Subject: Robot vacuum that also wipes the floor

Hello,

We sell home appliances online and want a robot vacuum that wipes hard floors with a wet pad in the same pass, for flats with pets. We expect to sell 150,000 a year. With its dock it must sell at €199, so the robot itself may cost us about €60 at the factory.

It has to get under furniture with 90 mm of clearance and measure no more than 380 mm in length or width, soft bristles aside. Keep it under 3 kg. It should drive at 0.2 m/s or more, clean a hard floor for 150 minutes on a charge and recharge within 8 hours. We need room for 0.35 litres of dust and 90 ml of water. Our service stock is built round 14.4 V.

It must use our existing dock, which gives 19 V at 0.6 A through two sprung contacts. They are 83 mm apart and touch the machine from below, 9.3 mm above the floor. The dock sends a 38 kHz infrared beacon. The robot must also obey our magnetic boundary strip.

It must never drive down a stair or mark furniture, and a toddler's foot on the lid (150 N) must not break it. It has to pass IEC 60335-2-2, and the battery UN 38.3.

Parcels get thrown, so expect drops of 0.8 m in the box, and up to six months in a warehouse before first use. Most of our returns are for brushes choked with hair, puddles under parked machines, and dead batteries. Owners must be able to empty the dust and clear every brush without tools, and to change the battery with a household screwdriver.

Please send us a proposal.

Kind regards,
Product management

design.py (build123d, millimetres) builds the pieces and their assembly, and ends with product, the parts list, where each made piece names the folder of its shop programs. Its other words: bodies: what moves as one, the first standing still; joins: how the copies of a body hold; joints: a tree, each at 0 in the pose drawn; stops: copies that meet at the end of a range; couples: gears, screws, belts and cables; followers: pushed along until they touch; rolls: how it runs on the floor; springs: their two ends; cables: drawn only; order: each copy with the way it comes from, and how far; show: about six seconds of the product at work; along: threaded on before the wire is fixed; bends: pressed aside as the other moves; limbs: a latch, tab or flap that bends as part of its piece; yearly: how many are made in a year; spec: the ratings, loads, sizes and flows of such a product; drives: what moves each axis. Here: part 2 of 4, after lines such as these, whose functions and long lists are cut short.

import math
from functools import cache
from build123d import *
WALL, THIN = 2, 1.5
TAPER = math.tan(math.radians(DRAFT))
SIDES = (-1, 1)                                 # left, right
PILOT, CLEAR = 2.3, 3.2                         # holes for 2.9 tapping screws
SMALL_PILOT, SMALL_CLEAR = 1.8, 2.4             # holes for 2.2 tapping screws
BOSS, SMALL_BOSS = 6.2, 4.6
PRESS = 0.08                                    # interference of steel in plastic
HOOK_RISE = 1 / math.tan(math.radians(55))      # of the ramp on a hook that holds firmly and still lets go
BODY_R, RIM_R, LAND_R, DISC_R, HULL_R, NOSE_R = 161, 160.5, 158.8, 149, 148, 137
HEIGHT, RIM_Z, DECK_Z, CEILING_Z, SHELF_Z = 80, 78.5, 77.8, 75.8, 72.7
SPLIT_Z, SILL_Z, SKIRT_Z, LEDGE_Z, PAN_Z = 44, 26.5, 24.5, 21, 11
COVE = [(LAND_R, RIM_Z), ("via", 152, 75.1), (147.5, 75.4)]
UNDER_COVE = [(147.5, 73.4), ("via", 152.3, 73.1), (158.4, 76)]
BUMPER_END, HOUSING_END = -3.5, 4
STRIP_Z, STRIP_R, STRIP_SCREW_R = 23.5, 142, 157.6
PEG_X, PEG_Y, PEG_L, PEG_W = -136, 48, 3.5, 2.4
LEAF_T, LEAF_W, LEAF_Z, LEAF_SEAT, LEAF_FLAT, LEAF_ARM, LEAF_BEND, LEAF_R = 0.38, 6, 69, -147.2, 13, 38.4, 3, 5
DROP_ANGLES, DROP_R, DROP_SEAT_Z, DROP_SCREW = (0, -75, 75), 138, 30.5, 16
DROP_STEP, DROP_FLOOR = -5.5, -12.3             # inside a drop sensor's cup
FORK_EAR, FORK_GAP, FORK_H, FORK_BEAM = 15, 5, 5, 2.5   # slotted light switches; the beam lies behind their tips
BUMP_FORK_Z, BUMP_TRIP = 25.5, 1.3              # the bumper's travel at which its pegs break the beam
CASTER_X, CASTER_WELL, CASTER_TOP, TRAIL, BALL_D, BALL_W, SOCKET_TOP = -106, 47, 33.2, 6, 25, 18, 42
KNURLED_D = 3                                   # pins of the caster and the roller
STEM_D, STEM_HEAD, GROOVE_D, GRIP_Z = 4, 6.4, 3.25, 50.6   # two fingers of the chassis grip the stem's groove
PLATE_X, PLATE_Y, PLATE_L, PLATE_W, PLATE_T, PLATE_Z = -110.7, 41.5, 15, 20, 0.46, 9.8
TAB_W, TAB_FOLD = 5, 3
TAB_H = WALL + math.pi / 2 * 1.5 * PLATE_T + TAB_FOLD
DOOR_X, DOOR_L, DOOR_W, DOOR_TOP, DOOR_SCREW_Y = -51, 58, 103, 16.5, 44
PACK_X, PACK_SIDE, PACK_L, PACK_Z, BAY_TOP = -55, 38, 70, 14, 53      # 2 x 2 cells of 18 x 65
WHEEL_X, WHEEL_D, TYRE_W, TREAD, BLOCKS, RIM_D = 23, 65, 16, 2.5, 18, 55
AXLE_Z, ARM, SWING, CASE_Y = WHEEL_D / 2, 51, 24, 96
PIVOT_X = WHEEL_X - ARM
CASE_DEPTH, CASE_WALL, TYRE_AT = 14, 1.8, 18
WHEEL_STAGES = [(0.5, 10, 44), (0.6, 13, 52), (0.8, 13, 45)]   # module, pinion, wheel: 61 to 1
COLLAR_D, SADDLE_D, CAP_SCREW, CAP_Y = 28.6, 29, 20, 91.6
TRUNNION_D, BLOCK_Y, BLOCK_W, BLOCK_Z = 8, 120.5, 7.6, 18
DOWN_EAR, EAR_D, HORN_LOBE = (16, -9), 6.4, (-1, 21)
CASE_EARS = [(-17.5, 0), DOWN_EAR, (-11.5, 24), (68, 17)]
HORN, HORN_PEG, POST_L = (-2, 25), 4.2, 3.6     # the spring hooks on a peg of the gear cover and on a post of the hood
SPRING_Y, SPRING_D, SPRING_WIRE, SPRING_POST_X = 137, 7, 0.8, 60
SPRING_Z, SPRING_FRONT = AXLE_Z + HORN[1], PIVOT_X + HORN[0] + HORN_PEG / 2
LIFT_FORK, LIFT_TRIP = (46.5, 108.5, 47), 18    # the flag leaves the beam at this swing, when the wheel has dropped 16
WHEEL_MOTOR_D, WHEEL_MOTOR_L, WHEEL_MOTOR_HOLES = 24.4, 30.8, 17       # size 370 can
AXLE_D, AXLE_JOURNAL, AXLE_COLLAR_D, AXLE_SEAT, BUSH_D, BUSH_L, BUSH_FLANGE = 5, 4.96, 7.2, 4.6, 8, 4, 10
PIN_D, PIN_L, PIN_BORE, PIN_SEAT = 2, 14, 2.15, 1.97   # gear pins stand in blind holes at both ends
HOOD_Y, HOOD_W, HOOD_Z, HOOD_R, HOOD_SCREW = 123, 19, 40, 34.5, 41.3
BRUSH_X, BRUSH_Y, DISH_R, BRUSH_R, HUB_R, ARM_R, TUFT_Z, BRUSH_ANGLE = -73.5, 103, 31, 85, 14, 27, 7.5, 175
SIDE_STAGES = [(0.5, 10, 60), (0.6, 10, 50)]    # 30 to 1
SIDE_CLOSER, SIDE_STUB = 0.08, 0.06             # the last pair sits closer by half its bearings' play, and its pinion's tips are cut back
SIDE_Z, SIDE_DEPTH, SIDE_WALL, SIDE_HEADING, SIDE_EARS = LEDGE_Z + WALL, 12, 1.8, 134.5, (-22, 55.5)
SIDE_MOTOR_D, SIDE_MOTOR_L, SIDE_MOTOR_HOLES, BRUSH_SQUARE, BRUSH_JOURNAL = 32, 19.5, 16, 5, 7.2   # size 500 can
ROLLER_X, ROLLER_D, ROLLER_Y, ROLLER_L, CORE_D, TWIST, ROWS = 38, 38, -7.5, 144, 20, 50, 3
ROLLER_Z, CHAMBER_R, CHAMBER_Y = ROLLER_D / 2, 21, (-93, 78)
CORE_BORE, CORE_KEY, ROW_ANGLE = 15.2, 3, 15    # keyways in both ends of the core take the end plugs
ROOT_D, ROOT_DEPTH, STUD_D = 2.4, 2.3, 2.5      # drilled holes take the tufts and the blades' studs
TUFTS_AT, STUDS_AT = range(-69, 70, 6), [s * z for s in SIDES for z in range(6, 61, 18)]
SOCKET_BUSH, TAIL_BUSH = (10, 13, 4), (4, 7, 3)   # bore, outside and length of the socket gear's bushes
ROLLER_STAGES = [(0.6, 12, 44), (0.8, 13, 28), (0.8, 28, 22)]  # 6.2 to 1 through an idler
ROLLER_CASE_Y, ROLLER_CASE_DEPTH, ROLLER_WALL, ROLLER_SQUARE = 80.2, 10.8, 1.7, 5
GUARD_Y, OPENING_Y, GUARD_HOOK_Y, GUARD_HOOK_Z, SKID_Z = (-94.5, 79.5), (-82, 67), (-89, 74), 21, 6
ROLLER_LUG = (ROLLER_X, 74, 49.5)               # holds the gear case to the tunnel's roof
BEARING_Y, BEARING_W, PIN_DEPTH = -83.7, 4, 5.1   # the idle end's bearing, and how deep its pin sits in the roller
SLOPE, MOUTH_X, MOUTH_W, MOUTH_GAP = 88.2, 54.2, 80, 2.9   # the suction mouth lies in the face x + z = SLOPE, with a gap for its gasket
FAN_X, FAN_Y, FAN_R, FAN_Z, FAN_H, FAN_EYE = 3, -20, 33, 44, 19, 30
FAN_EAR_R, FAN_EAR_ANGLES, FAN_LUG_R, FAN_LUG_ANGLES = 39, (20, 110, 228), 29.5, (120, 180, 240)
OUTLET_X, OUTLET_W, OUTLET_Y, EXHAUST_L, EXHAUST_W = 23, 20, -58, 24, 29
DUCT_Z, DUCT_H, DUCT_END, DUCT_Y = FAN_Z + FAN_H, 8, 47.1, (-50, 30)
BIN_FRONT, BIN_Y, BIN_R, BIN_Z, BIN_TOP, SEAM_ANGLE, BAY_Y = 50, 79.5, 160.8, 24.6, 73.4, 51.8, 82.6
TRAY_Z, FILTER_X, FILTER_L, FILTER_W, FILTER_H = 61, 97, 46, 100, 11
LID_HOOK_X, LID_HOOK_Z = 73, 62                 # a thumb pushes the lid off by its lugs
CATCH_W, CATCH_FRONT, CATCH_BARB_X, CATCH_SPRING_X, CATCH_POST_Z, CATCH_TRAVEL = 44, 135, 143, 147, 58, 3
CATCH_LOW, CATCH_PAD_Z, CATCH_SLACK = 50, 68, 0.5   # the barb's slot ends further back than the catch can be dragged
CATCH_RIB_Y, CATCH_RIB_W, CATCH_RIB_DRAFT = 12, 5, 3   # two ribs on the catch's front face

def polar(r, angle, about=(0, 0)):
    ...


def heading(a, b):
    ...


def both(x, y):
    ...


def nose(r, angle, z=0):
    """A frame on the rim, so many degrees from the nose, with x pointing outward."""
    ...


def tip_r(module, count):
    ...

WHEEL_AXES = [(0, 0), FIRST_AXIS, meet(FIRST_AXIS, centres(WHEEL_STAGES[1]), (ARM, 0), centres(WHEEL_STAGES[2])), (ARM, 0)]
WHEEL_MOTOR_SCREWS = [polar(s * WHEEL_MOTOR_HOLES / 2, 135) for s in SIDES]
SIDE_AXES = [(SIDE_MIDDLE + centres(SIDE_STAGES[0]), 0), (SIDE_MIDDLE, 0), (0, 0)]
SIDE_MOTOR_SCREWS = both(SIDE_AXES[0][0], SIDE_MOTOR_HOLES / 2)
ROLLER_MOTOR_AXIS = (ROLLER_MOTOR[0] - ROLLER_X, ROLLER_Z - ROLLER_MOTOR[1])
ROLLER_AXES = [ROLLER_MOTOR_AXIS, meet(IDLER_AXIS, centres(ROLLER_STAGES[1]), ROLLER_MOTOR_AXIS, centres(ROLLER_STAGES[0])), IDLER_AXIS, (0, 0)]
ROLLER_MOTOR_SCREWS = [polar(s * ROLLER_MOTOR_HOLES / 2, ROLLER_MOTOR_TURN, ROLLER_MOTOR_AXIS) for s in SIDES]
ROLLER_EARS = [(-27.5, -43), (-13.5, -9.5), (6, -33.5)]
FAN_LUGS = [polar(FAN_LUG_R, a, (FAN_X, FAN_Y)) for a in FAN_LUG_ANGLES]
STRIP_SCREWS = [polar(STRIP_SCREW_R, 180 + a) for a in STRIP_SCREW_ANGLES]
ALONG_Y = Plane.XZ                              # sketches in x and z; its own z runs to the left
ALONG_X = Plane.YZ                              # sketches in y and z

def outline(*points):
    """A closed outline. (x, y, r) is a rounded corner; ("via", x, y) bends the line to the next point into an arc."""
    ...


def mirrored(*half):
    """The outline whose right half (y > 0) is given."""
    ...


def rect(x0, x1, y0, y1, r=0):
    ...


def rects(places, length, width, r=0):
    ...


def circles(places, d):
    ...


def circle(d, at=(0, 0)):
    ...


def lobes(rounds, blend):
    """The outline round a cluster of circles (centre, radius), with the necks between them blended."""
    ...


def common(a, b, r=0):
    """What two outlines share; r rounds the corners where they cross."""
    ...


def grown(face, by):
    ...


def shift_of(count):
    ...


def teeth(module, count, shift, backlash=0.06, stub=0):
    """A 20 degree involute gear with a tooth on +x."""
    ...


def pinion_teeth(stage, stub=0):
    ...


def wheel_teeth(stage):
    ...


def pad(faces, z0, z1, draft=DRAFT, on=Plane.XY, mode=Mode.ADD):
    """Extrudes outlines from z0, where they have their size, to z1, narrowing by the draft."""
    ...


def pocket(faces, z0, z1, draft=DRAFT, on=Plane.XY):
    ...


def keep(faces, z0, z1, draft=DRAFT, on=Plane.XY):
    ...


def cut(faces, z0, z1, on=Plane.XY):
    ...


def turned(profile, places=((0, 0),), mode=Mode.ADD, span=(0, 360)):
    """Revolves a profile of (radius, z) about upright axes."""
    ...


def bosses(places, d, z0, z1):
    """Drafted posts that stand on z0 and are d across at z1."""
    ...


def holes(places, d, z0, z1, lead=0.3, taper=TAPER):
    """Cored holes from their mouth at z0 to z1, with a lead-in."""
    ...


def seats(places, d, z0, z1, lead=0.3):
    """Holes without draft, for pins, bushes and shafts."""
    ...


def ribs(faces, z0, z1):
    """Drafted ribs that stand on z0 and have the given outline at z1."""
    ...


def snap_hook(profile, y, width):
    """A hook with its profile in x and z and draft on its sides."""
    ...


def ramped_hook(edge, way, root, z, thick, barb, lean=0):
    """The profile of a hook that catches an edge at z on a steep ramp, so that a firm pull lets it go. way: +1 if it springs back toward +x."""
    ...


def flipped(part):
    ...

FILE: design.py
def make_strip(edge=0.6):
    with BuildPart() as part:
        turned([(STRIP_R, 15.5), (153.3, 18.6, 2), (154.6, STRIP_Z), (BODY_R - 0.05, STRIP_Z, edge), (BODY_R, SILL_Z), (152.8, SILL_Z), (152.4, 20.5),
                (STRIP_R, 17.5)], span=(80, 280))
        keep(rect(-200, BUMPER_END, -200, 200), 10, HEIGHT, 0)
        for bead in (rect(2, 10.4, -15.8, 15.8, 3), rect(1, 5, -23, 23, 1)):   # a winged bead guards the front drop sensor
            pad(nose(DROP_R, 0) * bead - circle(2 * STRIP_R), 17.4, 14.7, 0)
        cut([nose(DROP_R, a) * rect(-8, 8.6, -14, 14, 2) for a in DROP_ANGLES[:1]] + [nose(DROP_R, a) * rect(-8, 7.5, -19, 19, 2) for a in DROP_ANGLES[1:]],
            14, LEDGE_Z)
        cut(circles(both(BRUSH_X - 2, BRUSH_Y), 43), 14, LEDGE_Z)
        pad(rects(both(PEG_X + 0.5, PEG_Y), 6, 7, 1), 17.4, 15.4, 0)
        pad([rect(PEG_X, PEG_X + PEG_L, s * PEG_Y - PEG_W / 2, s * PEG_Y + PEG_W / 2) for s in SIDES], 17, BUMP_FORK_Z + FORK_H)
        pad(rects(both(PEG_X + PEG_L / 2, PEG_Y), THIN, 6.6), 17, LEDGE_Z - 0.3)   # these and the next run under the chassis' ledge
        pad(rects(both(BUMPER_END - 9, STRIP_R + 2), 6, THIN), 17.4, LEDGE_Z - 0.3)
        cut(circles(STRIP_SCREWS, 4.6), STRIP_Z - 1, STRIP_Z + 1.8)
        cut(circles(STRIP_SCREWS, SMALL_CLEAR), STRIP_Z, SILL_Z + 1)
    return part.part


def make_leaf():
    """Stands on edge across the nose; x is along the strip, and both arms rise toward the bumper."""
    def side(t):
        foot = (LEAF_FLAT, LEAF_R + LEAF_T)
        at = lambda a: polar(LEAF_R + LEAF_T - t, a - 90, foot)
        return [(LEAF_FLAT, t), ("via", *at(LEAF_BEND / 2)), at(LEAF_BEND), polar(LEAF_ARM, LEAF_BEND, at(LEAF_BEND))]
    half = side(0) + side(LEAF_T)[::-1]
    with BuildPart() as part:
        pad(outline(*half, *[(*p[:-2], -p[-2], p[-1]) for p in reversed(half)]), -LEAF_W / 2, LEAF_W / 2, 0, ALONG_Y)
        cut(circle(SMALL_CLEAR), -1, 1)
    return part.part


# ---------------------------------------------------------------- underside fittings
def make_door():
    with BuildPart() as part:
        pad(rects([(0, 0)], DOOR_L, DOOR_W, 6), PAN_Z, DOOR_TOP)
        pocket(rects([(0, 0)], DOOR_L - 3, DOOR_W - 3, 4.5), DOOR_TOP + 1, PAN_Z + 2.3)
        pad(rects(both(PACK_X - DOOR_X, 20), PACK_SIDE - 4, 1.2), PAN_Z + 2, PACK_Z, 0)
        bosses(both(0, DOOR_SCREW_Y), 9, PAN_Z + 2, DOOR_TOP)
        cut(rect(-19, 20, -36, 36), PAN_Z - 1, PAN_Z + 0.4)       # label recesses
        cut(rect(-13, 14.5, -30, 30), PAN_Z, PAN_Z + 0.7)
        pocket(circles(both(0, DOOR_SCREW_Y), 6.3), PAN_Z - 1, DOOR_TOP - WALL)
        cut(circles(both(0, DOOR_SCREW_Y), CLEAR), PAN_Z, DOOR_TOP + 1)
    return part.part


def charging_plate(folded):
    """Its tabs go up through the floor, are folded over it and take the lead."""
    r, knee = PLATE_T, PLATE_W / 2 - 2 * PLATE_T
    foot, head = (knee, 2 * r), (knee, WALL)
    bend = lambda centre, radius, a, b: [polar(radius, a, centre), ("via", *polar(radius, (a + b) / 2, centre)), polar(radius, b, centre)]
    tip = [(knee + 2 * r, TAB_H), (knee + r, TAB_H)]
    if folded:
        tip = [*bend(head, 2 * r, 0, 90), (knee - TAB_FOLD, WALL + 2 * r), (knee - TAB_FOLD, WALL + r), *bend(head, r, 90, 0)]
    half = [*bend(foot, 2 * r, -90, 0), *tip, *bend(foot, r, 0, -90)]
    with BuildPart() as part:
        pad(outline(*half, *[(*p[:-2], -p[-2], p[-1]) for p in reversed(half)]), -TAB_W / 2, TAB_W / 2, 0, ALONG_X)
        pad(rects([(0, 0)], PLATE_L, 2 * knee, 1), 0, PLATE_T, 0)
    return part.part


def make_plate():
    return charging_plate(folded=True)


def make_drop_lens():
    """A clear cup that hangs through the ledge and keeps the dust out."""
    with BuildPart() as part:
        pad(rect(-4, 4, -12, 12, 2), 0, -13.5)
        pad(rect(-4.7, 4.7, -12.1, 12.1, 2), 0, DROP_STEP - 1.2)
        pad(rect(-4.7, 4.7, -19, 19, 2), 0, THIN, 0)
        pocket(rect(-3.6, 3.6, -11, 11, 1), THIN + 0.1, DROP_STEP)
        pocket(rect(-3, 3, -11, 11, 1), THIN + 0.1, DROP_FLOOR)
        cut(circles(both(0, DROP_SCREW), SMALL_CLEAR), -1, 2)
    return part.part


def make_drop_holder():
    """Black: one channel for the lamp and one for the receiver, from the board down to the cup's floor."""
    with BuildPart() as part:
        pad(rect(-2.94, 2.94, -10.94, 10.94, 1), THIN, DROP_FLOOR)
        pad(rect(-3.54, 3.54, -10.94, 10.94, 1), THIN, DROP_STEP + 0.1)
        for half, floor in ((2.45, DROP_STEP + 1.3), (1.8, DROP_FLOOR - 0.1)):
            pocket([rect(-half, half, s * 0.9, s * 9.6, 0.6) for s in SIDES], THIN + 0.1, floor)
    return part.part


def axle_seat(s):
    """The hole in one cheek of the caster's fork, with a lead-in."""
    r = (KNURLED_D - PRESS) / 2
    with BuildPart() as part:
        turned([(0, BALL_W / 2), (r, BALL_W / 2), (r, 14), (r + 0.3, 14.4), (r + 0.3, 60), (0, 60)])
    return Plane((-TRAIL, 0, BALL_D / 2), (1, 0, 0), (0, s, 0)).location * part.solid()


def make_caster_fork():
    top = CASTER_TOP - 7
    well = common(circle(BALL_D + 2, (-TRAIL, 0)), rect(-30, 30, -BALL_W / 2 - 0.5, BALL_W / 2 + 0.5), 2)
    with BuildPart() as hollow:
        loft([Pos(-TRAIL, 0, 11.5) * circle(27.5), Pos(0, 0, top + 0.2) * circle(CASTER_WELL - 7.6)])
        keep(outline((-15.5, top + 1), (-10.5, 15.4), (-3.4, 15.2), (-3, 11), (30, 11), (30, top + 1)), -30, 30, 0, ALONG_Y)
        pocket(grown(well, THIN), 11, top + 1)
    with BuildPart() as part:
        loft([Pos(-TRAIL, 0, 9.5) * circle(29.5), Pos(0, 0, top) * circle(CASTER_WELL - 4)])
        add(hollow, mode=Mode.SUBTRACT)
        pad(common(grown(well, THIN - 0.2), circle(CASTER_WELL - 4.2)), top, top + WALL, 0)
        pocket(well, 8, top)
        bosses([(0, 0)], 8, top + 1, CASTER_TOP - 0.2)
        seats([(0, 0)], STEM_D + 0.15, top, CASTER_TOP, 0.2)
        add([axle_seat(s) for s in SIDES], mode=Mode.SUBTRACT)
    return part.part


def make_ball_half():
    r, half = BALL_D / 2, BALL_W / 2
    edge = lambda radius, z: (math.sqrt(radius ** 2 - z ** 2), z)
    with BuildPart() as part:
        turned([(r, 0), ("via", *edge(r, half / 2)), edge(r, half), (6.8, half), (6.5, half - 0.8), (3.6, half - 0.8), (3.3, half + 0.2),
                (1.58, half + 0.2), (1.68, 0),
                (3.1, 0), (3.2, half - 2.6), edge(r - 1.8, half - 2.6), ("via", *edge(r - 1.8, 3)), (r - 1.8, 0)])
        bosses(both(0, 6), 3.6, half - 2, 0)   # a peg and a socket locate the halves
        pad(circle(1.5, (0, 6)), 0, -1.5, 0)
        seats([(0, -6)], 1.6, 0, 2, 0.2)
    return part.part


STEM_Z = CASTER_TOP - 7.15
STEM_GROOVE = (GRIP_Z - STEM_Z - 1.9, GRIP_Z - STEM_Z)
STEM_L = STEM_GROOVE[1] + 2


def make_caster_stem():
    r, (low, high) = STEM_D / 2, STEM_GROOVE
    with BuildPart() as part:
        turned([(0, -1), (STEM_HEAD / 2, -1, 0.3), (STEM_HEAD / 2, 0), (r, 0), (r, low), (GROOVE_D / 2, low), (GROOVE_D / 2, high), (r, high), (r, STEM_L - 0.3),
                (r - 0.3, STEM_L), (0, STEM_L)])
    return part.part


# ---------------------------------------------------------------- wheel modules (left hand; the right is its mirror)
def case_rounds(grow):
    radii = [14.2, tip_r(*WHEEL_STAGES[0][::2]) + 0.8, tip_r(*WHEEL_STAGES[1][::2]) + 0.6, tip_r(*WHEEL_STAGES[2][::2]) + 0.6]
    return [(axis, r + grow) for axis, r in zip(WHEEL_AXES, radii)] + [(HORN_LOBE, 8.5 + grow)]


def case_outline():
    return lobes(case_rounds(CASE_WALL) + [(ear, EAR_D / 2) for ear in CASE_EARS], 1.5)


def lift_flag():
    """A sector that stays in the lift switch's beam over sills and rugs, and leaves it only near the end of the swing."""
    beam = (LIFT_FORK[0] + FORK_BEAM - PIVOT_X, LIFT_FORK[2] + FORK_H / 2 - AXLE_Z)
    r, low, high = math.hypot(*beam) + 2.3, heading((0, 0), beam) - 1.5, heading((0, 0), beam) + LIFT_TRIP
    return outline((60, 13), polar(r - 15, low), polar(r, low), ("via", *polar(r, (low + high) / 2)), polar(r, high), polar(r - 8, high))


def make_left_case():
    with BuildPart() as part:
        pad(case_outline(), CASE_DEPTH, 0)
        pad(lift_flag(), CASE_DEPTH - WALL, CASE_DEPTH, 0)
        pocket(lobes(case_rounds(0), 3.3), CASE_DEPTH + 0.1, WALL)
        pad(circle(31.5), 0.5, -1.1, 0)
        pad(circle(COLLAR_D), 0, -9)
        pocket(circle(WHEEL_MOTOR_D + 0.4), -9.1, 0)
        pad(circles(WHEEL_AXES[1:2], 4.6), 1, 3.7, 0)
        pad(circles(WHEEL_AXES[2:3], 4.6), 1, 3, 0)
        pad(circles(WHEEL_AXES[3:], 11.5), 1, BUSH_L - 1, 0)
        seats(WHEEL_AXES[1:2], PIN_SEAT, 3.7, 1, 0.2)
        seats(WHEEL_AXES[2:3], PIN_SEAT, 3, 1, 0.2)
        seats(WHEEL_AXES[3:], BUSH_D - PRESS, BUSH_L - 1, -1)
        cut([circle(6.5), *circles(WHEEL_MOTOR_SCREWS, CLEAR)], -0.5, 3)
        holes(CASE_EARS, SMALL_PILOT, CASE_DEPTH, 1.5, 0.2)
    return part.part


def horn_groove():
    """The seat of the spring's hook, across the front of the horn's peg."""
    with BuildPart() as part:
        pad(rects([(HORN[0] - HORN_PEG / 2, SPRING_Y - CASE_Y)], 2.4, 1.8), 4 - HORN[1], -90, 0, ALONG_Y)
    return part.part


def make_left_cover():
    face, hook, peg = CASE_DEPTH + WALL, SPRING_Y - CASE_Y, HORN_PEG / 2
    shoulder, horn_end = BLOCK_Y - BLOCK_W / 2 - CASE_Y - 0.2, hook - SPRING_D / 2 - 0.2
    with BuildPart() as part:
        pad(case_outline(), CASE_DEPTH, face, 0)
        pad(lobes(case_rounds(-0.15), 3.45) - lobes(case_rounds(-1.15), 4.45) - circle(42, WHEEL_AXES[2]), CASE_DEPTH, CASE_DEPTH - 1, 0)   # locating lip
        turned([(0, face), (5.6, face), (5.5, shoulder), (TRUNNION_D / 2, shoulder), (TRUNNION_D / 2 - 0.08, shoulder + BLOCK_W),
                (TRUNNION_D / 2 - 0.5, shoulder + BLOCK_W + 0.5), (0, shoulder + BLOCK_W + 0.5)])
        turned([(0, face), (5.2, face), (4.6, horn_end), (peg, horn_end), (peg - 0.06, hook + 2.3), (peg - 0.5, hook + 2.8), (0, hook + 2.8)], [HORN])
        add(horn_groove(), mode=Mode.SUBTRACT)
        pocket(circle(4.8), CASE_DEPTH - 0.1, shoulder + BLOCK_W - 1.5)
        pocket(circle(6.3, HORN), CASE_DEPTH - 0.1, horn_end - 2.2, 1.5)
        pad(circles(WHEEL_AXES[1:3], 4.6), CASE_DEPTH, CASE_DEPTH - 0.8, 0)
        bosses(WHEEL_AXES[3:], 11.5, face, CASE_DEPTH + BUSH_L - 0.6)
        seats(WHEEL_AXES[1:3], PIN_D + 0.1, CASE_DEPTH - 0.8, 1 + PIN_L + 0.1, 0.2)
        cut(circles(WHEEL_AXES[3:], BUSH_FLANGE + 0.2), CASE_DEPTH - 0.5, CASE_DEPTH + 1)
        seats(WHEEL_AXES[3:], BUSH_D - PRESS, CASE_DEPTH + 1, CASE_DEPTH + BUSH_L + 1)
        cut(circles(CASE_EARS, SMALL_CLEAR), CASE_DEPTH - 0.5, face + 1)
    return part.part


def make_right_case():
    return flipped(make_left_case())


def make_right_cover():
    return flipped(make_left_cover())


def pinion(stage, bore, length):
    with BuildPart() as part:
        pad(pinion_teeth(stage), 0, length, 0)
        cut(circle(bore), -1, length + 1)
    return part.part


PINION_L, ROLLER_PINION_L, ROLLER_SHAFT = 5, 4, 2.3


def make_pinion():
    return pinion(WHEEL_STAGES[0], PIN_D, PINION_L)


def make_roller_pinion():
    return pinion(ROLLER_STAGES[0], ROLLER_SHAFT, ROLLER_PINION_L)


def compound_gear(stage, wheel_z, next_stage, pinion_z, hub_z, stub=0):
    """A wheel and the pinion of the next stage in one, running on a steel pin."""
    with BuildPart() as part:
        pad(wheel_teeth(stage), *wheel_z, 0)
        pad(pinion_teeth(next_stage, stub), *pinion_z, 0)
        pad(circle(3.8), *hub_z, 0)
        cut(circle(PIN_BORE), hub_z[0] - 1, hub_z[1] + 1)
    return part.part


def make_first_gear():
    return compound_gear(WHEEL_STAGES[0], (4.6, 7.6), WHEEL_STAGES[1], (7.6, 12.8), (3.9, 13))


def make_second_gear():
    return compound_gear(WHEEL_STAGES[1], (9.2, 12.4), WHEEL_STAGES[2], (3.4, 9.2), (3.2, 13))


AXLE_KNURL, AXLE_COLLAR, AXLE_END = (BUSH_L + 0.2, 12.8), CASE_DEPTH - 0.2, 27
WHEEL_SHOULDER = TYRE_AT + 1.5


def make_output_gear():
    with BuildPart() as part:
        pad(wheel_teeth(WHEEL_STAGES[2]), 3.6, 8.7, 0)
        pocket(circle(29.5), 3.5, 6.5, 2)
        bosses([(0, 0)], 9, 7, AXLE_KNURL[0])
        bosses([(0, 0)], 9, 7, AXLE_KNURL[1])
        seats([(0, 0)], AXLE_D - PRESS, AXLE_KNURL[1], 0)
    return part.part

def axle_profile():
    r, collar, seat = AXLE_JOURNAL / 2, AXLE_COLLAR_D / 2, AXLE_SEAT / 2
    return [(0, 0.2), (r - 0.3, 0.2), (r, 0.5), (r, AXLE_KNURL[0]), (AXLE_D / 2, AXLE_KNURL[0]), (AXLE_D / 2, AXLE_KNURL[1]), (collar, AXLE_KNURL[1]),
            (collar, AXLE_COLLAR), (r, AXLE_COLLAR), (r, WHEEL_SHOULDER), (seat, WHEEL_SHOULDER), (seat, AXLE_END - 0.3), (seat - 0.3, AXLE_END), (0, AXLE_END)]


def make_axle():
    """Knurled under the output gear and under the wheel."""
    with BuildPart() as part:
        turned(axle_profile())
    return part.part


def make_wheel():
    r, outer = RIM_D / 2, TYRE_AT + TYRE_W
    with BuildPart() as part:
        turned([(0, outer - 0.6), (r - 3, outer - 0.6), (r - 2, outer), (r - 0.16, outer), (r, TYRE_AT), (r - 1.7, TYRE_AT), (r - 1.9, outer - 2.6),
                (0, outer - 2.6)])
        bosses([(0, 0)], 8.6, outer - 2, WHEEL_SHOULDER)
        ribs([Rot(0, 0, 60 * k) * rect(3, r - 1, -0.55, 0.55) for k in range(6)], outer - 2, TYRE_AT + 4)
        seats([(0, 0)], AXLE_SEAT - 0.06, WHEEL_SHOULDER, AXLE_END + 0.3, 0.12)
        pocket(circle(3.8), AXLE_END, outer - 2.5, 2)
    return part.part


def make_tyre():
    """Two rows of blocks, half a pitch apart."""
    r, pitch, points = WHEEL_D / 2, 360 / BLOCKS, []
    for k in range(BLOCKS):
        a = k * pitch
        points += [polar(r - TREAD, a - 5.8), polar(r, a - 5.2), ("via", *polar(r, a)), polar(r, a + 5.2), polar(r - TREAD, a + 5.8),
                   ("via", *polar(r - TREAD, a + pitch / 2))]
    with BuildPart() as part:
        pad(outline(*points), TYRE_AT, TYRE_AT + TYRE_W / 2, 0)
        pad(Rot(0, 0, pitch / 2) * outline(*points), TYRE_AT + TYRE_W / 2, TYRE_AT + TYRE_W, 0)
        turned([(0, TYRE_AT), (RIM_D / 2, TYRE_AT), (RIM_D / 2 - 0.16, TYRE_AT + TYRE_W), (0, TYRE_AT + TYRE_W)], mode=Mode.SUBTRACT)
    return part.part


CAP_FOOT = 2.5


def make_saddle_cap():
    """Closes a wheel's pivot, or clamps the roller motor."""
    r = SADDLE_D / 2
    knee = math.sqrt((r + 2.2) ** 2 - CAP_FOOT ** 2)
    with BuildPart() as part:
        pad(outline((r, 0), (CAP_SCREW + 3.3, 0), (CAP_SCREW + 3.3, CAP_FOOT), (knee, CAP_FOOT), ("via", 0, r + 2.2), (-knee, CAP_FOOT),
                    (-CAP_SCREW - 3.3, CAP_FOOT), (-CAP_SCREW - 3.3, 0), (-r, 0), ("via", 0, r)), -4, 4, 0, ALONG_Y)
        keep(rects([(0, 0)], 2 * CAP_SCREW + 6.4, 6.2, 3), -0.1, r + 3)
        cut(circles([(k * CAP_SCREW, 0) for k in SIDES], CLEAR), -1, CAP_FOOT + 1)
    return part.part


def hood_arch(r):
    drop = HOOD_Z - AXLE_Z
    foot = math.sqrt(r * r - drop * drop)
    return outline((foot, 0), ("via", 0, r - drop), (-foot, 0))


def hood_room():
    with BuildPart() as part:
        pad(hood_arch(HOOD_R), -HOOD_W, HOOD_W, 0, ALONG_Y)
        keep(rect(-50, 50, THIN - HOOD_W / 2, HOOD_W), 0, HOOD_R)
    return part.part


def make_left_hood():
    """Covers the tread and closes the outer side of the well; the gear case closes the inner side. Its post takes the spring's rear hook."""
    end, half, post, y, z = HOOD_SCREW + 3, HOOD_W / 2, SPRING_POST_X - WHEEL_X, HOOD_Y - SPRING_Y, SPRING_Z - HOOD_Z
    front, rear, under = post - POST_L / 2, post + POST_L / 2, z - SPRING_D / 2 - 0.3
    with BuildPart() as part:
        pad(hood_arch(HOOD_R + WALL), -HOOD_W, HOOD_W, 0, ALONG_Y)
        keep(rect(-end, end, -half, half), 0, HOOD_R)
        pad(outline((-end, 6, 2), (-end, -6, 2), (-35, -half), (-20, -half), (-18, -11.7), (rear - 12, y - 1.8), (rear + 0.2, y - 1.8), (rear + 0.2, -half),
                    (end, -6, 2), (end, 6, 2), (35, half), (-35, half)), 0, WALL, 0)
        add(snap_hook([(front - 6, WALL), (rear + 0.2, WALL), (rear, z + 0.6), (rear + 1.3, z + 0.6), (rear + 1.3, z + 1.6), (rear - 0.6, z + 3.6),
                       (front + 0.05, z + 3.6), (front, under)], y, 3.3))
        ribs([rect(front + 1, rear - 1, y, 1 - half), rect(24, rear - 1, 0.3 - half, THIN - half)], WALL, under - 0.5)
        add(hood_room(), mode=Mode.SUBTRACT)
        cut(circles([(k * HOOD_SCREW, 0) for k in SIDES], SMALL_CLEAR), -1, WALL + 1)
    return part.part


def make_right_hood():
    return flipped(make_left_hood())


def make_pivot_block():
    """The outer bearing of a wheel's pivot; its axis is z, and its foot, with a lead-in, points to -y."""
    foot = BLOCK_Z - AXLE_Z
    with BuildPart() as part:
        pad(outline((2.7, foot), (3.6, foot + 1.2), (3.6, -5.4), ("via", 0, 6.5), (-3.6, -5.4), (-3.6, foot + 1.2), (-2.7, foot)), -BLOCK_W / 2, BLOCK_W / 2)
        holes([(0, 0)], TRUNNION_D + 0.32, -BLOCK_W / 2, BLOCK_W)
        cut(circle(PILOT), -foot + 1, -foot - 8.4, ALONG_Y)
    return part.part


# ---------------------------------------------------------------- side brushes
def side_outline(grow):
    r = tip_r(*SIDE_STAGES[0][::2]) + 0.7
    return lobes([(SIDE_AXES[2], r + grow), (SIDE_AXES[1], r + grow), (SIDE_AXES[0], 11.5 + grow)], 5 - grow)


def make_side_case():
    with BuildPart() as part:
        pad(side_outline(SIDE_WALL), SIDE_DEPTH, 0)
        pocket(side_outline(0), SIDE_DEPTH + 0.1, SIDE_WALL)
        pad(circle(11), -WALL, 2.2, 0)
        pad(circles(SIDE_AXES[1:2], 4.6), 1, 2.2, 0)
        holes([(0, 0)], BRUSH_JOURNAL + 0.22, 2.2, -3)
        seats(SIDE_AXES[1:2], PIN_SEAT, 2.2, 0.8, 0.2)
    return part.part


def make_side_cover():
    top = SIDE_DEPTH + SIDE_WALL
    with BuildPart() as part:
        pad([side_outline(SIDE_WALL), circle(SIDE_MOTOR_D - 2, SIDE_AXES[0]), rect(SIDE_EARS[0] - 3.5, SIDE_EARS[1] + 3.5, -3.5, 3.5, 3.4)], SIDE_DEPTH, top, 0)
        pad(side_outline(-0.15) - side_outline(-1.15), SIDE_DEPTH, SIDE_DEPTH - 1.2, 0)   # locating lip
        pad([circle(5.6), circle(4.6, SIDE_AXES[1])], SIDE_DEPTH, SIDE_DEPTH - 1.8, 0)
        seats([(0, 0)], 3.2, SIDE_DEPTH - 1.8, top - 1, 0.2)
        seats(SIDE_AXES[1:2], PIN_D + 0.1, SIDE_DEPTH - 1.8, top - 0.9, 0.2)
        cut([circle(6.3, SIDE_AXES[0]), *circles(SIDE_MOTOR_SCREWS, 2.2), *circles([(x, 0) for x in SIDE_EARS], CLEAR)], SIDE_DEPTH - 0.5, top + 1)
    return part.part


def make_side_gear():
    return compound_gear(SIDE_STAGES[0], (6.6, 9.4), SIDE_STAGES[1], (2.6, 6.6), (2.4, 10), SIDE_STUB)


HUB_TOP, SQUARE_END, NECK_Z, NECK_W = 19.5, 11, 16.8, 3.8
HUB_BARB, HUB_HOOK_W = 0.55, 2.8


def make_brush_gear():
    """The output gear with its journals and the square that the brush snaps on."""
    with BuildPart() as part:
        pad(wheel_teeth(SIDE_STAGES[1]), 2.9, 6, 0)
        turned([(0, HUB_TOP - SIDE_Z), (BRUSH_JOURNAL / 2 - 0.06, HUB_TOP - SIDE_Z), (BRUSH_JOURNAL / 2, 2.3), (5, 2.3), (5, 6), (1.56, 6),
                (1.48, SIDE_DEPTH + 0.6), (0, SIDE_DEPTH + 0.6)])
        pad(rects([(0, 0)], BRUSH_SQUARE, BRUSH_SQUARE, 0.5), HUB_TOP - SIDE_Z, SQUARE_END - SIDE_Z + 0.2)
        neck = [(3, (NECK_W / 2 - 3) * HOOK_RISE), (NECK_W / 2, 0), (NECK_W / 2, 0.9), (3, 2)]
        for k in range(4):
            cut(outline(*[(r, NECK_Z - SIDE_Z + z) for r, z in neck]), -3, 3, ALONG_Y.rotated((0, 0, 90 * k)))
        holes([(0, 0)], 2.1, SQUARE_END - SIDE_Z, 3.5, 0)
    return part.part


TUFT_ROOT, TUFT_W, TUFT_H = 21, 3.2, 2.4


def make_brush_hub():
    arm = outline((11, 16.2), (HUB_R, 15.8), (TUFT_ROOT - 0.5, TUFT_Z + 2.5), (ARM_R, TUFT_Z + 2.3), (ARM_R, TUFT_Z - 2.3), (TUFT_ROOT - 2, TUFT_Z - 2.3), (11, 12))
    tab = outline((11, 15.8), (HUB_R, 15.4), (18, 11), (17, 8.8), (11, 12.3))
    with BuildPart() as part:
        turned([(0, 8.6), (3, 8.6), (3.2, 7.6), (5.4, 7.6), (5.8, 8.3), ("via", 11.2, 10.6), (HUB_R, 15), (HUB_R - 0.2, HUB_TOP), (0, HUB_TOP)])
        for k in range(3):
            pad(arm, -2.8, 2.8, 0, ALONG_Y.rotated((0, 0, 120 * k)))
            pad(tab, -2.4, 2.4, 0, ALONG_Y.rotated((0, 0, 120 * k + 60)))
            cut(Rot(0, 0, 120 * k) * rect(TUFT_ROOT, ARM_R + 1, -TUFT_W / 2, TUFT_W / 2), TUFT_Z - TUFT_H / 2, TUFT_Z + TUFT_H / 2)
        turned([(4.6, HUB_TOP + 1), (4.7, 10.2), ("via", 9.8, 12), (HUB_R - 1.9, 15.5), (HUB_R - 1.7, HUB_TOP + 1)], mode=Mode.SUBTRACT)
        pocket([*rects([(0, 0)], BRUSH_SQUARE + 0.2, BRUSH_SQUARE + 0.2, 0.5), rect(-5, 5, -2.15, 2.15)], HUB_TOP, SQUARE_END)
        add([snap_hook(ramped_hook(s * BRUSH_SQUARE / 2, s, SQUARE_END, NECK_Z - HUB_BARB * HOOK_RISE, 1.1, HUB_BARB), 0, HUB_HOOK_W) for s in SIDES])
        cut([circle(4.6), rect(-2.6, 2.6, -HUB_HOOK_W / 2, HUB_HOOK_W / 2)], 7, SQUARE_END + 0.1)
    return part.part


def make_tuft():
    """A bundle of nylon bristles that bends down to the floor and fans out."""
    section = lambda r, y, z, w, h: Plane((r, y, z), (0, 1, 0), (1, 0, 0)).location * rects([(0, 0)], w, h)[0]
    neck = [(TUFT_ROOT, TUFT_Z, TUFT_W), (ARM_R + 1, TUFT_Z, TUFT_W), (38, 5.8, 3.6), (48, 3.6, 4.4), (56, 2.4, 5.8)]
    with BuildPart() as part:
        loft([section(r, 0, z, w, TUFT_H) for r, z, w in neck], ruled=True)
        for k in range(-5, 6):
            z = 0.6 + 1.7 * (k % 2)
            loft([section(55, 0.48 * k, 2 + 0.8 * (k % 2), 0.9, 1.1), section(69, 0.95 * k, z + 0.3, 1.1, 1.1),
                  section(BRUSH_R - 0.05 * k * k, 1.75 * k, z, 1.3, 1.1)], ruled=True)
    return part.part


# ---------------------------------------------------------------- roller (its axis is z, from the middle)
def vee(section, length=ROLLER_L, twist=TWIST):
    """A section that runs along the roller and winds back toward both ends."""
    with BuildPart() as part:
        add(Solid.extrude_linear_with_rotation(section, (0, 0, 0), (0, 0, length / 2), -twist))
        mirror(about=Plane.XY)
    return part.part


def on_core(*points):
    """A section that stands on the roller's core: (radius, angle) corners from one foot to the other."""
    r = CORE_D / 2
    return outline(*[polar(*p) for p in points], ("via", *polar(r, (points[0][1] + points[-1][1]) / 2)))


def along_vee(start, heights):
    """Frames on the core's skin, with z pointing outward, along a row that has that angle in the middle."""
    return [Rot(0, 0, start - TWIST * abs(z) / (ROLLER_L / 2)) * Location((CORE_D / 2, 0, z), (0, 90, 0)) for z in heights]


BLADE_ANGLES = [ROW_ANGLE + 360 / ROWS * k for k in range(ROWS)]
BRISTLE_ANGLES = [angle + 180 / ROWS for angle in BLADE_ANGLES]
CORE_HOLES = ([(place, STUD_D, 4.5) for angle in BLADE_ANGLES for place in along_vee(angle, STUDS_AT)]   # place, diameter, depth
              + [(place, ROOT_D, 4.5) for angle in BRISTLE_ANGLES for place in along_vee(angle, TUFTS_AT)])


def core_wall(z):
    return (CORE_D - CORE_BORE) / 2 + (ROLLER_L / 2 - abs(z)) * TAPER


def core_blank():
    """As moulded: cored from both ends, with a web in the middle."""
    with BuildPart() as part:
        Cylinder(CORE_D / 2, ROLLER_L)
        for s in SIDES:
            holes([(0, 0)], CORE_BORE, s * ROLLER_L / 2, s * WALL / 2, 0)
            pocket(rects([(0, 0)], CORE_BORE + 2, CORE_KEY + 0.1), s * ROLLER_L / 2, s * (ROLLER_L / 2 - 7.5))
    return part.part


def make_roller_core():
    with BuildPart() as part:
        add(core_blank())
        add([place * Solid.make_cylinder(d / 2, depth + 1, Plane.XY.offset(-depth)) for place, d, depth in CORE_HOLES], mode=Mode.SUBTRACT)
    return part.part


def stud(wall):
    """Its head is pulled through the core's wall and springs out behind it."""
    r = STUD_D / 2
    with BuildPart() as part:
        turned([(0, 0.6), (r, 0.6), (r, -wall - 0.2), (r + 0.4, -wall - 0.2), (r + 0.4, -wall - 0.6), (r - 0.4, -wall - 1.8), (0, -wall - 1.8)])
    return part.solid()


def make_blade():
    r, top = CORE_D / 2, ROLLER_D / 2 - 0.8
    with BuildPart() as part:
        add(vee(Rot(0, 0, TWIST / 2) * on_core((r, -24), (r + 1.2, -22), (r + 2, -5), (top, -1.7), (top, 1.7), (r + 2, 5), (r + 1.2, 22), (r, 24))))
        add([place * stud(core_wall(z)) for place, z in zip(along_vee(TWIST / 2, STUDS_AT), STUDS_AT)])
    return part.part


def make_bristle_row():
    r, top = CORE_D / 2, ROLLER_D / 2   # as the floor bends them; free, they are 0.5 longer
    with BuildPart() as part:
        add(vee(on_core((r, -9), (top, -6.5), (top, 6.5), (r, 9))))
        turned([(r + 2.5, 0), (top + 1, -0.45), (top + 1, 0.45)], [(0, 0, 3 * k + 1.5) for k in range(-23, 23)], Mode.SUBTRACT)
        add([place * Solid.make_cylinder((ROOT_D + PRESS) / 2, ROOT_DEPTH + 0.5, Plane.XY.offset(-ROOT_DEPTH)) for place in along_vee(0, TUFTS_AT)])
    return part.part


def roller_plug():
    r = CORE_BORE / 2
    turned([(r - 1.6, -8), (r - 0.4, -8), (r - 0.1, -7.4), (r - 0.02, 0), (11.5, 0), (11.5, WALL), (0, WALL), (0, 0), (r - 1.7, 0)])
    pad([rect(s * (r - 1), s * (r + 0.9), -CORE_KEY / 2, CORE_KEY / 2) for s in SIDES], 0, -7)


DRIVE_END = ROLLER_CASE_Y + 4.6 - ROLLER_Y - ROLLER_L / 2


def make_drive_plug():
    with BuildPart() as part:
        roller_plug()
        bosses([(0, 0)], 8.6, WALL, DRIVE_END - 5)
        pad(rects([(0, 0)], ROLLER_SQUARE, ROLLER_SQUARE, 0.5), DRIVE_END - 5, DRIVE_END)
        pocket(circle(4.8), -0.1, DRIVE_END - 7)
    return part.part


def make_idle_plug():
    with BuildPart() as part:
        roller_plug()
        bosses([(0, 0)], 6, 0, -PIN_DEPTH - THIN)
        seats([(0, 0)], KNURLED_D - PRESS, WALL, -PIN_DEPTH)
    return part.part


def make_roller_bearing():
    with BuildPart() as part:
        pad(rects([(0, 0)], 12, 12, 2), 0, BEARING_W)
        seats([(0, 0)], KNURLED_D + 0.2, 0, BEARING_W - 0.8)
    return part.part


def roller_rounds(grow):
    radii = [11.3, tip_r(*ROLLER_STAGES[0][::2]) + 0.6, tip_r(*ROLLER_STAGES[1][::2]) + 0.6, tip_r(*ROLLER_STAGES[2][::2]) + 0.7]
    return [(axis, r + grow) for axis, r in zip(ROLLER_AXES, radii)]


def roller_outline():
    return lobes(roller_rounds(ROLLER_WALL) + [(ear, 3) for ear in ROLLER_EARS], 1.5)


def make_roller_case():
    with BuildPart() as part:
        pad(roller_outline(), ROLLER_CASE_DEPTH, 0)
        pocket(lobes(roller_rounds(0), 3.2), ROLLER_CASE_DEPTH + 0.1, ROLLER_WALL)
        seat, screw_at = ROLLER_Z - ROLLER_LUG[2] + 0.04, ROLLER_LUG[1] - ROLLER_CASE_Y
        pad(rect(-3.8, 3.8, seat - CAP_FOOT - 0.08, seat), 0, screw_at - 3.5)
        pocket(rect(-1.65, 1.65, seat - 4, seat + 1), screw_at - 3.6, screw_at + CLEAR / 2)
        pad(circles(ROLLER_AXES[1:2], 4.6), 1, 2.3, 0)
        pad(circles(ROLLER_AXES[2:3], 4.4), 1, 6.3)
        seats(ROLLER_AXES[1:2], PIN_SEAT, 2.3, 0.8, 0.2)
        seats(ROLLER_AXES[2:3], PIN_SEAT, 6.3, 0.8, 0.2)
        bosses([(0, 0)], SOCKET_BUSH[1] + 3.6, 1, ROLLER_WALL + SOCKET_BUSH[2])
        seats([(0, 0)], SOCKET_BUSH[1] - PRESS, ROLLER_WALL + SOCKET_BUSH[2], ROLLER_WALL)
        cut(circle(SOCKET_BUSH[0] + 0.4), -1, 3)   # the wall keeps grit from the bush
        cut([circle(10.1, ROLLER_MOTOR_AXIS), *circles(ROLLER_MOTOR_SCREWS, 2.7)], -1, 3)
        holes(ROLLER_EARS, SMALL_PILOT, ROLLER_CASE_DEPTH, 1.5, 0.2)
    return part.part


def make_roller_cover():
    top = ROLLER_CASE_DEPTH + ROLLER_WALL
    with BuildPart() as part:
        pad(roller_outline(), ROLLER_CASE_DEPTH, top, 0)
        pad(circles(ROLLER_AXES[1:3], 4.6), top, top + 1.2, 0)
        seats(ROLLER_AXES[1:3], PIN_D + 0.1, ROLLER_CASE_DEPTH, top + 0.4, 0.2)
        pad(circle(TAIL_BUSH[1] + 3), top, ROLLER_CASE_DEPTH + TAIL_BUSH[2] + 1.1, 0)
        seats([(0, 0)], TAIL_BUSH[1] - PRESS, ROLLER_CASE_DEPTH, ROLLER_CASE_DEPTH + TAIL_BUSH[2])
        cut(circles(ROLLER_EARS, SMALL_CLEAR), ROLLER_CASE_DEPTH - 1, top + 1)
    return part.part


def make_roller_gear():
    return compound_gear(ROLLER_STAGES[0], (2.8, 6), ROLLER_STAGES[1], (6, 10.3), (2.5, 10.6))


def make_idler():
    with BuildPart() as part:
        pad(wheel_teeth(ROLLER_STAGES[1]), 6.7, 10.2, 0)
        pad(circle(4.4), 6.5, 10.6, 0)
        cut(circle(PIN_BORE), 6, 11)
    return part.part


def make_socket_gear():
    module, _, count = ROLLER_STAGES[2]
    with BuildPart() as part:
        pad(teeth(module, count, shift_of(ROLLER_STAGES[1][1])), 6.7, 10.2, 0)
        big, small, collar, end = SOCKET_BUSH[0] / 2 - 0.04, TAIL_BUSH[0] / 2 - 0.04, ROLLER_WALL + SOCKET_BUSH[2] + 0.2, ROLLER_CASE_DEPTH + TAIL_BUSH[2] - 0.3
        turned([(0, 0.1), (big - 0.3, 0.1), (big - 0.05, 0.4), (big, collar), (6.2, collar), (6.2, 6.7), (3.2, 6.7), (3.2, 10.6), (small, 10.6), (small, end - 0.3),
                (small - 0.3, end), (0, end)])
        pocket(rects([(0, 0)], ROLLER_SQUARE + 0.22, ROLLER_SQUARE + 0.22, 0.5), 0, 7.5)
    return part.part


def make_guard():
    front, rear, under = ROLLER_X - CHAMBER_R + 0.3, ROLLER_X + CHAMBER_R - 0.3, PAN_Z - WALL
    ends = [(GUARD_Y[0], OPENING_Y[0]), (OPENING_Y[1], GUARD_Y[1])]
    with BuildPart() as part:
        # Frame with two hollow skids
        pad([rect(front, rear, *GUARD_Y), rect(rear - 1, rear + 3.5, *OPENING_Y)], under, PAN_Z, 0)
        for y0, y1 in ends:
            pad(outline((front, under), (front + 5, SKID_Z), (rear - 1, SKID_Z), (rear, under)), -y1, -y0, 0, ALONG_Y)
        cut([rect(front + 6, rear - 3, y0 + WALL, y1 - WALL) for y0, y1 in ends], SKID_Z + WALL, PAN_Z + 1)
        cut(rect(front + 3.5, rear - 2.2, *OPENING_Y), SKID_Z - 1, PAN_Z + 1)
        # Hair shields, the cradle of the idle bearing, and four hooks
        pad([rect(front + 1, rear - 1, OPENING_Y[0] - 1.5, OPENING_Y[0]), rect(front + 1, rear - 1, OPENING_Y[1], OPENING_Y[1] + 1.5)], PAN_Z, ROLLER_Z)
        pad(rect(ROLLER_X - 7.8, ROLLER_X + 7.8, BEARING_Y - BEARING_W - 1.8, OPENING_Y[0] - 1), SKID_Z + 1, ROLLER_Z - 2)
        pocket(rect(ROLLER_X - 6.15, ROLLER_X + 6.15, BEARING_Y - BEARING_W - 0.2, BEARING_Y + 0.15), ROLLER_Z - 1, SKID_Z + WALL)
        cut(circle(11, (ROLLER_X, ROLLER_Z)), -GUARD_Y[1], 1 - BEARING_Y, ALONG_Y)
        pad(rects([(ROLLER_X + k * 3, BEARING_Y - BEARING_W / 2) for k in SIDES], 1.3, BEARING_W + 1), SKID_Z + 1, ROLLER_Z - 6)
        for edge, way in ((front - 0.1, 1), (rear + 0.1, -1)):
            add([snap_hook(ramped_hook(edge, way, PAN_Z, GUARD_HOOK_Z - 0.1, 1.25, 0.9, 0.11), y, 6.2) for y in GUARD_HOOK_Y])
    return part.part


LIP_SECTION = [(55, 9), (54.9, 7.2), (56.2, 0.1), (57.1, 0.1), (56.4, 7.2), (62, 7.2), (62, 9)]
LIP_L = OPENING_Y[1] - OPENING_Y[0] - 1


def make_lip():
    with BuildPart() as part:
        pad(outline(*LIP_SECTION), -LIP_L / 2, LIP_L / 2, 0)
    return part.part


# ---------------------------------------------------------------- ducts
def duct_plan():
    return outline((DUCT_END, DUCT_Y[0] - THIN), (DUCT_END, DUCT_Y[1] + THIN), (DUCT_END - 8, DUCT_Y[1] + THIN, 8), (FAN_X - 42, FAN_Y, 22),
                   (FAN_X + 14, DUCT_Y[0] - THIN, 20))


def make_duct():
    with BuildPart() as part:
        pad(duct_plan(), DUCT_Z, DUCT_Z + THIN + DUCT_H)
        pad(lobes([((FAN_X, FAN_Y), FAN_LUG_R - 2.5)] + [(lug, 3.6) for lug in FAN_LUGS], 2), DUCT_Z, DUCT_Z + THIN, 0)
        pad(rect(DUCT_END - THIN, DUCT_END, DUCT_Y[0] - 3, DUCT_Y[1] + 3), DUCT_Z, DUCT_Z + THIN + DUCT_H)
        pad(rect(DUCT_END - THIN, DUCT_END, DUCT_Y[0] - 3, DUCT_Y[1] + 3), DUCT_Z, DUCT_Z - THIN, 0)
        pocket(grown(duct_plan(), -THIN), DUCT_Z + THIN + DUCT_H + 0.1, DUCT_Z + THIN)
        pocket(rect(DUCT_END - 4, DUCT_END + 2, *DUCT_Y), DUCT_Z + THIN + DUCT_H + 0.1, DUCT_Z + THIN)
        cut([circle(FAN_EYE, (FAN_X, FAN_Y)), *circles(FAN_LUGS, SMALL_CLEAR)], DUCT_Z - 1, DUCT_Z + 2)
    return part.part


def make_duct_lid():
    z = DUCT_Z + THIN + DUCT_H
    with BuildPart() as part:
        pad(duct_plan(), z, z + THIN, 0)
        pad(rect(DUCT_END - THIN, DUCT_END, DUCT_Y[0] - 3, DUCT_Y[1] + 3), z, z + 3, 0)
        pad(common(grown(duct_plan(), -THIN - 0.1), rect(-50, DUCT_END - 10, -99, 99)) - grown(duct_plan(), -THIN - 1.1), z, z - 1, 0)   # locating lip
    return part.part


OUTLET_H = FAN_H - 3


def make_exhaust():
    """A diffuser, glued over the blower's outlet; the slowed air cools the left wheel drive and leaves by the wheel wells."""
    section = lambda z, w, h, r: Pos(0, 0, z) * rects([(0, 0)], w, h, r)[0]
    with BuildPart() as part:
        pad(rects([(0, 0)], OUTLET_W + 3.3, OUTLET_H + 3.3, 2.5), 6, 0)
        loft([section(6, OUTLET_W + 3.3, OUTLET_H + 3.3, 2.5), section(EXHAUST_L, EXHAUST_W + 3, OUTLET_H + 3.8, 2.5)])
        loft([section(5, OUTLET_W + 0.2, OUTLET_H + 0.2, 1), section(EXHAUST_L, EXHAUST_W, OUTLET_H + 0.8, 1)], mode=Mode.SUBTRACT)
        pocket(rects([(0, 0)], OUTLET_W + 0.2, OUTLET_H + 0.2, 1), 0, 6)
    return part.part


# Gaskets and seals are soft, semi-closed EPDM foam (5 kPa at 30%): the two gaskets push the bin out with 5 N.
GASKET_W = 3
GASKET_T = 5                                    # still squeezed by a quarter when the bin has backed out against its catch
DUCT_GASKET = (DUCT_Y[1] - DUCT_Y[0], DUCT_H, 1, GASKET_T)    # opening: length, height, corner; thickness
MOUTH_GASKET = (MOUTH_W + 1, 11.5, 4, GASKET_T)


def gasket(length, height, r, thick):
    with BuildPart() as part:
        pad(rects([(0, 0)], length + 2 * GASKET_W, height + 2 * GASKET_W, r + GASKET_W), 0, thick, 0)
        cut(rects([(0, 0)], length, height, r), -1, thick + 1)
    return part.part


def make_duct_gasket():
    return gasket(*DUCT_GASKET)


def make_mouth_gasket():
    return gasket(*MOUTH_GASKET)


PACK_PAD = (24, 60, 1.5)


def make_pack_pad():
    with BuildPart() as part:
        pad(rects([(0, 0)], *PACK_PAD[:2], 2), 0, PACK_PAD[2], 0)
    return part.part


# ---------------------------------------------------------------- bin
def bin_plan(inset=0):
    corner, out = polar(DISC_R, SEAM_ANGLE), polar(175, SEAM_ANGLE)
    sides = mirrored((BIN_FRONT, BIN_Y, 5), (87.4, BIN_Y, 2), (corner[0], corner[1], 5), out, (190, out[1]))
    return common(grown(sides, -inset) if inset else sides, circle(2 * (BIN_R - inset)))


def catch_room(grow):
    return rect(CATCH_FRONT - grow, 170, -CATCH_W / 2 - grow, CATCH_W / 2 + grow, 1.5 + grow)


SEAL = 4                                        # side of the foam seals round the tray and the lid


def seal_plan(inset):
    """The bin's wall squeezes a seal of this outline by a quarter."""
    return bin_plan(1.15 + inset) - catch_room(0.8 + inset)


def lid_band(outer, inner):
    """A band round the lid, open at the bin's outlet."""
    return seal_plan(outer) - seal_plan(inner) - rect(BIN_FRONT, BIN_FRONT + 10, *DUCT_Y)


def bin_form(w):
    """The bin's tub, shrunk by w; its front is cut back to lie on the roller's tunnel."""
    slope = SLOPE + (MOUTH_GAP + w) * math.sqrt(2)
    rear = ROLLER_X + CHAMBER_R + 2 * WALL + w
    with BuildPart() as part:
        pad(bin_plan(w), RIM_Z + w / 20, BIN_Z + w)
        cut(outline((40, 20), (rear + 0.1, 20), (rear, slope - rear), (40, slope - 40)), -100, 100, ALONG_Y)
    return part.part


def make_bin():
    tray_ribs = [(x, s * y) for x, y in ((68, BIN_Y - 3), (118, 99)) for s in SIDES]
    with BuildPart() as part:
        add(bin_form(0))
        add(bin_form(WALL), mode=Mode.SUBTRACT)
        # The catch's shaft, walled off from the dust
        pad(common(catch_room(WALL + 0.2), circle(2 * BIN_R - 2)), BIN_Z + 1, RIM_Z - 1)
        pocket(common(catch_room(0.3), circle(2 * (BIN_R - WALL) - 0.1)), RIM_Z, BIN_Z + WALL)
        pocket(rect(150, 170, -CATCH_W / 2 - 0.3, CATCH_W / 2 + 0.3), RIM_Z + 1, CATCH_PAD_Z - CATCH_TRAVEL)
        bosses([(CATCH_SPRING_X, 0)], 10.6, BIN_Z + 1, CATCH_POST_Z)
        pocket(circle(7.6, (CATCH_SPRING_X, 0)), BIN_Z - 1, CATCH_POST_Z - WALL)
        seats([(CATCH_SPRING_X, 0)], SMALL_BOSS + 0.4, CATCH_POST_Z, CATCH_POST_Z - 3, 0.2)
        # Ribs under the filter tray, a dam behind the inlet, and the lid's catches
        ribs(rects(tray_ribs, 1.2, 4), BIN_Z + 1, TRAY_Z)
        ribs([rect(CATCH_FRONT - 4.5, CATCH_FRONT - 1, -0.6, 0.6)], BIN_Z + 1, TRAY_Z)
        ribs([rect(76, 77.2, ROLLER_Y - 45, ROLLER_Y + 45)], BIN_Z + 1, 39)
        pad([rect(LID_HOOK_X - 4, LID_HOOK_X + 4, s * (BIN_Y - 1), s * (BIN_Y + 0.6)) for s in SIDES], BIN_TOP, LID_HOOK_Z)
        turned([(0, BIN_TOP), *UNDER_COVE, (LAND_R, UNDER_COVE[-1][1]), (LAND_R + 0.03, HEIGHT), (0, HEIGHT)], mode=Mode.SUBTRACT)
        cut(rects([(MOUTH_X + 2.1, ROLLER_Y)], 7, MOUTH_W, 3), 28, 46)
        pocket(rect(BIN_FRONT - 1, BIN_FRONT + 3, *DUCT_Y), BIN_TOP + 1, DUCT_Z + THIN)
    return part.part

def make_bin_lid():
    with BuildPart() as part:
        turned([(0, BIN_TOP), *UNDER_COVE, (LAND_R - 0.1, UNDER_COVE[-1][1]), (LAND_R - 0.1, RIM_Z - 0.05), *COVE[1:], (0, COVE[-1][1])])
        keep(bin_plan(), BIN_TOP - 2, HEIGHT, 0)
        cut(rect(CATCH_FRONT + 2.5, 170, -CATCH_W / 2 - 0.3, CATCH_W / 2 + 0.3), BIN_TOP - 2, HEIGHT)
        ribs(rects(both(FILTER_X, FILTER_W / 2 - 1), 30, THIN) + rects(both(FILTER_X, FILTER_W / 2 + 5), 12, THIN), BIN_TOP + 0.5, TRAY_Z + 1.8)   # hold the filter and its tray down
        pad(lid_band(SEAL, SEAL + 1.3), BIN_TOP + 1.4, BIN_TOP - SEAL)   # carries the seal
        for s in SIDES:
            y = lambda d: s * (BIN_Y + d)
            pad(rect(LID_HOOK_X - 6.5, LID_HOOK_X + 6.5, y(-1), y(2.3)), BIN_TOP, BIN_TOP + WALL, 0)
            pad(outline((y(0.8), BIN_TOP), (y(2.3), BIN_TOP), (y(2.15), LID_HOOK_Z - 2.4), (y(1), LID_HOOK_Z - 2.4), (y(0), LID_HOOK_Z - 0.6),
                        (y(0), LID_HOOK_Z - 0.5 * HOOK_RISE), (y(0.7), LID_HOOK_Z + 0.2 * HOOK_RISE)),
                LID_HOOK_X - 4, LID_HOOK_X + 4, 0, ALONG_X)
            cut(rect(LID_HOOK_X - 4, LID_HOOK_X + 4, y(-0.6), y(0.8)), BIN_TOP - 0.5, HEIGHT)
    return part.part


FLAP_ROOT, FLAP_L = (52.38, 42.8), MOUTH_W + 4
FLAP_T, FLAP_FOOT = 0.6, 6
FLAP_LEG, FLAP_GAP = 10, 0.3                    # between foot and blade a leg hangs clear of the wall, and is the hinge


def on_bin_wall(off, up):
    """A point so far off the bin's drafted front wall, and so far above the wall's lower end."""
    return FLAP_ROOT[0] + off - up * TAPER, FLAP_ROOT[1] + up


FLAP_HINGE = on_bin_wall(FLAP_GAP + FLAP_T, FLAP_LEG / 2)
FLAP_SECTION = [on_bin_wall(0, FLAP_LEG + FLAP_FOOT), on_bin_wall(0, FLAP_LEG), on_bin_wall(FLAP_GAP, FLAP_LEG), on_bin_wall(FLAP_GAP, -FLAP_GAP),
                (61.2, 33.98), (61.62, 34.4), on_bin_wall(FLAP_GAP + FLAP_T, FLAP_T * math.tan(math.pi / 8) - FLAP_GAP),
                on_bin_wall(FLAP_GAP + FLAP_T, FLAP_LEG + FLAP_FOOT)]


def make_flap():
    """Its foot alone is glued to the bin's front wall; the air lifts it, and it drops over the inlet when the blower stops."""
    with BuildPart() as part:
        pad(outline(*FLAP_SECTION), -ROLLER_Y - FLAP_L / 2, -ROLLER_Y + FLAP_L / 2, 0, ALONG_Y)
    return part.part


def make_filter_tray():
    top, floor = TRAY_Z + 1.8, TRAY_Z + 1.8 - FILTER_H
    with BuildPart() as part:
        pad(bin_plan(WALL + 0.3), TRAY_Z, top, 0)
        cut(catch_room(WALL + 0.2), TRAY_Z - 1, top + 1)
        pad(rects([(FILTER_X, 0)], FILTER_L + 6.1, FILTER_W + 6.1, 4), TRAY_Z + 1, floor - THIN)
        pocket(rects([(FILTER_X, 0)], FILTER_L + 2.9, FILTER_W + 2.9, 2.4), top + 0.1, floor)
        ribs(rects(both(FILTER_X + 8, FILTER_W / 2 + 20), 24, THIN), top, top + 8)   # grips
        cut(rects([(FILTER_X + 21 * i, 8 * j) for i in (-0.5, 0.5) for j in [k - 5.5 for k in range(12)]], 19.4, 6.4, 1), floor - 2, floor + 1)   # coarse screen
    return part.part


def make_tray_seal():
    """Stuck on the tray's rim, so that all air goes through the filter."""
    with BuildPart() as part:
        pad(seal_plan(0), 0, SEAL, 0)
        cut(seal_plan(SEAL), -1, SEAL + 1)
    return part.part


def make_lid_seal():
    """Stuck round the lid's skirt, so that no air gets in behind the filter."""
    with BuildPart() as part:
        pad(lid_band(0, SEAL), 0, SEAL, 0)
    return part.part


CATCH_FACE, CATCH_LEDGE_Z = CATCH_FRONT + 0.15, BIN_TOP - 0.4
CATCH_RIBS = rects(both(CATCH_FRONT, CATCH_RIB_Y), 6, CATCH_RIB_W)


def catch_rib(plan):
    """Its face follows the draft of the bin's shaft, so the catch stays upright under the gaskets' thrust."""
    foot, rise = CATCH_FACE + TAPER, CATCH_LEDGE_Z - CATCH_LOW
    with BuildPart() as part:
        pad(outline((foot, CATCH_LOW), (foot + 1, CATCH_LOW), (foot + 1, CATCH_LEDGE_Z), (foot - rise * TAPER, CATCH_LEDGE_Z)), -CATCH_W / 2, CATCH_W / 2, 0, ALONG_Y)
        keep(plan, CATCH_LOW, CATCH_LEDGE_Z, CATCH_RIB_DRAFT)
    return part.part
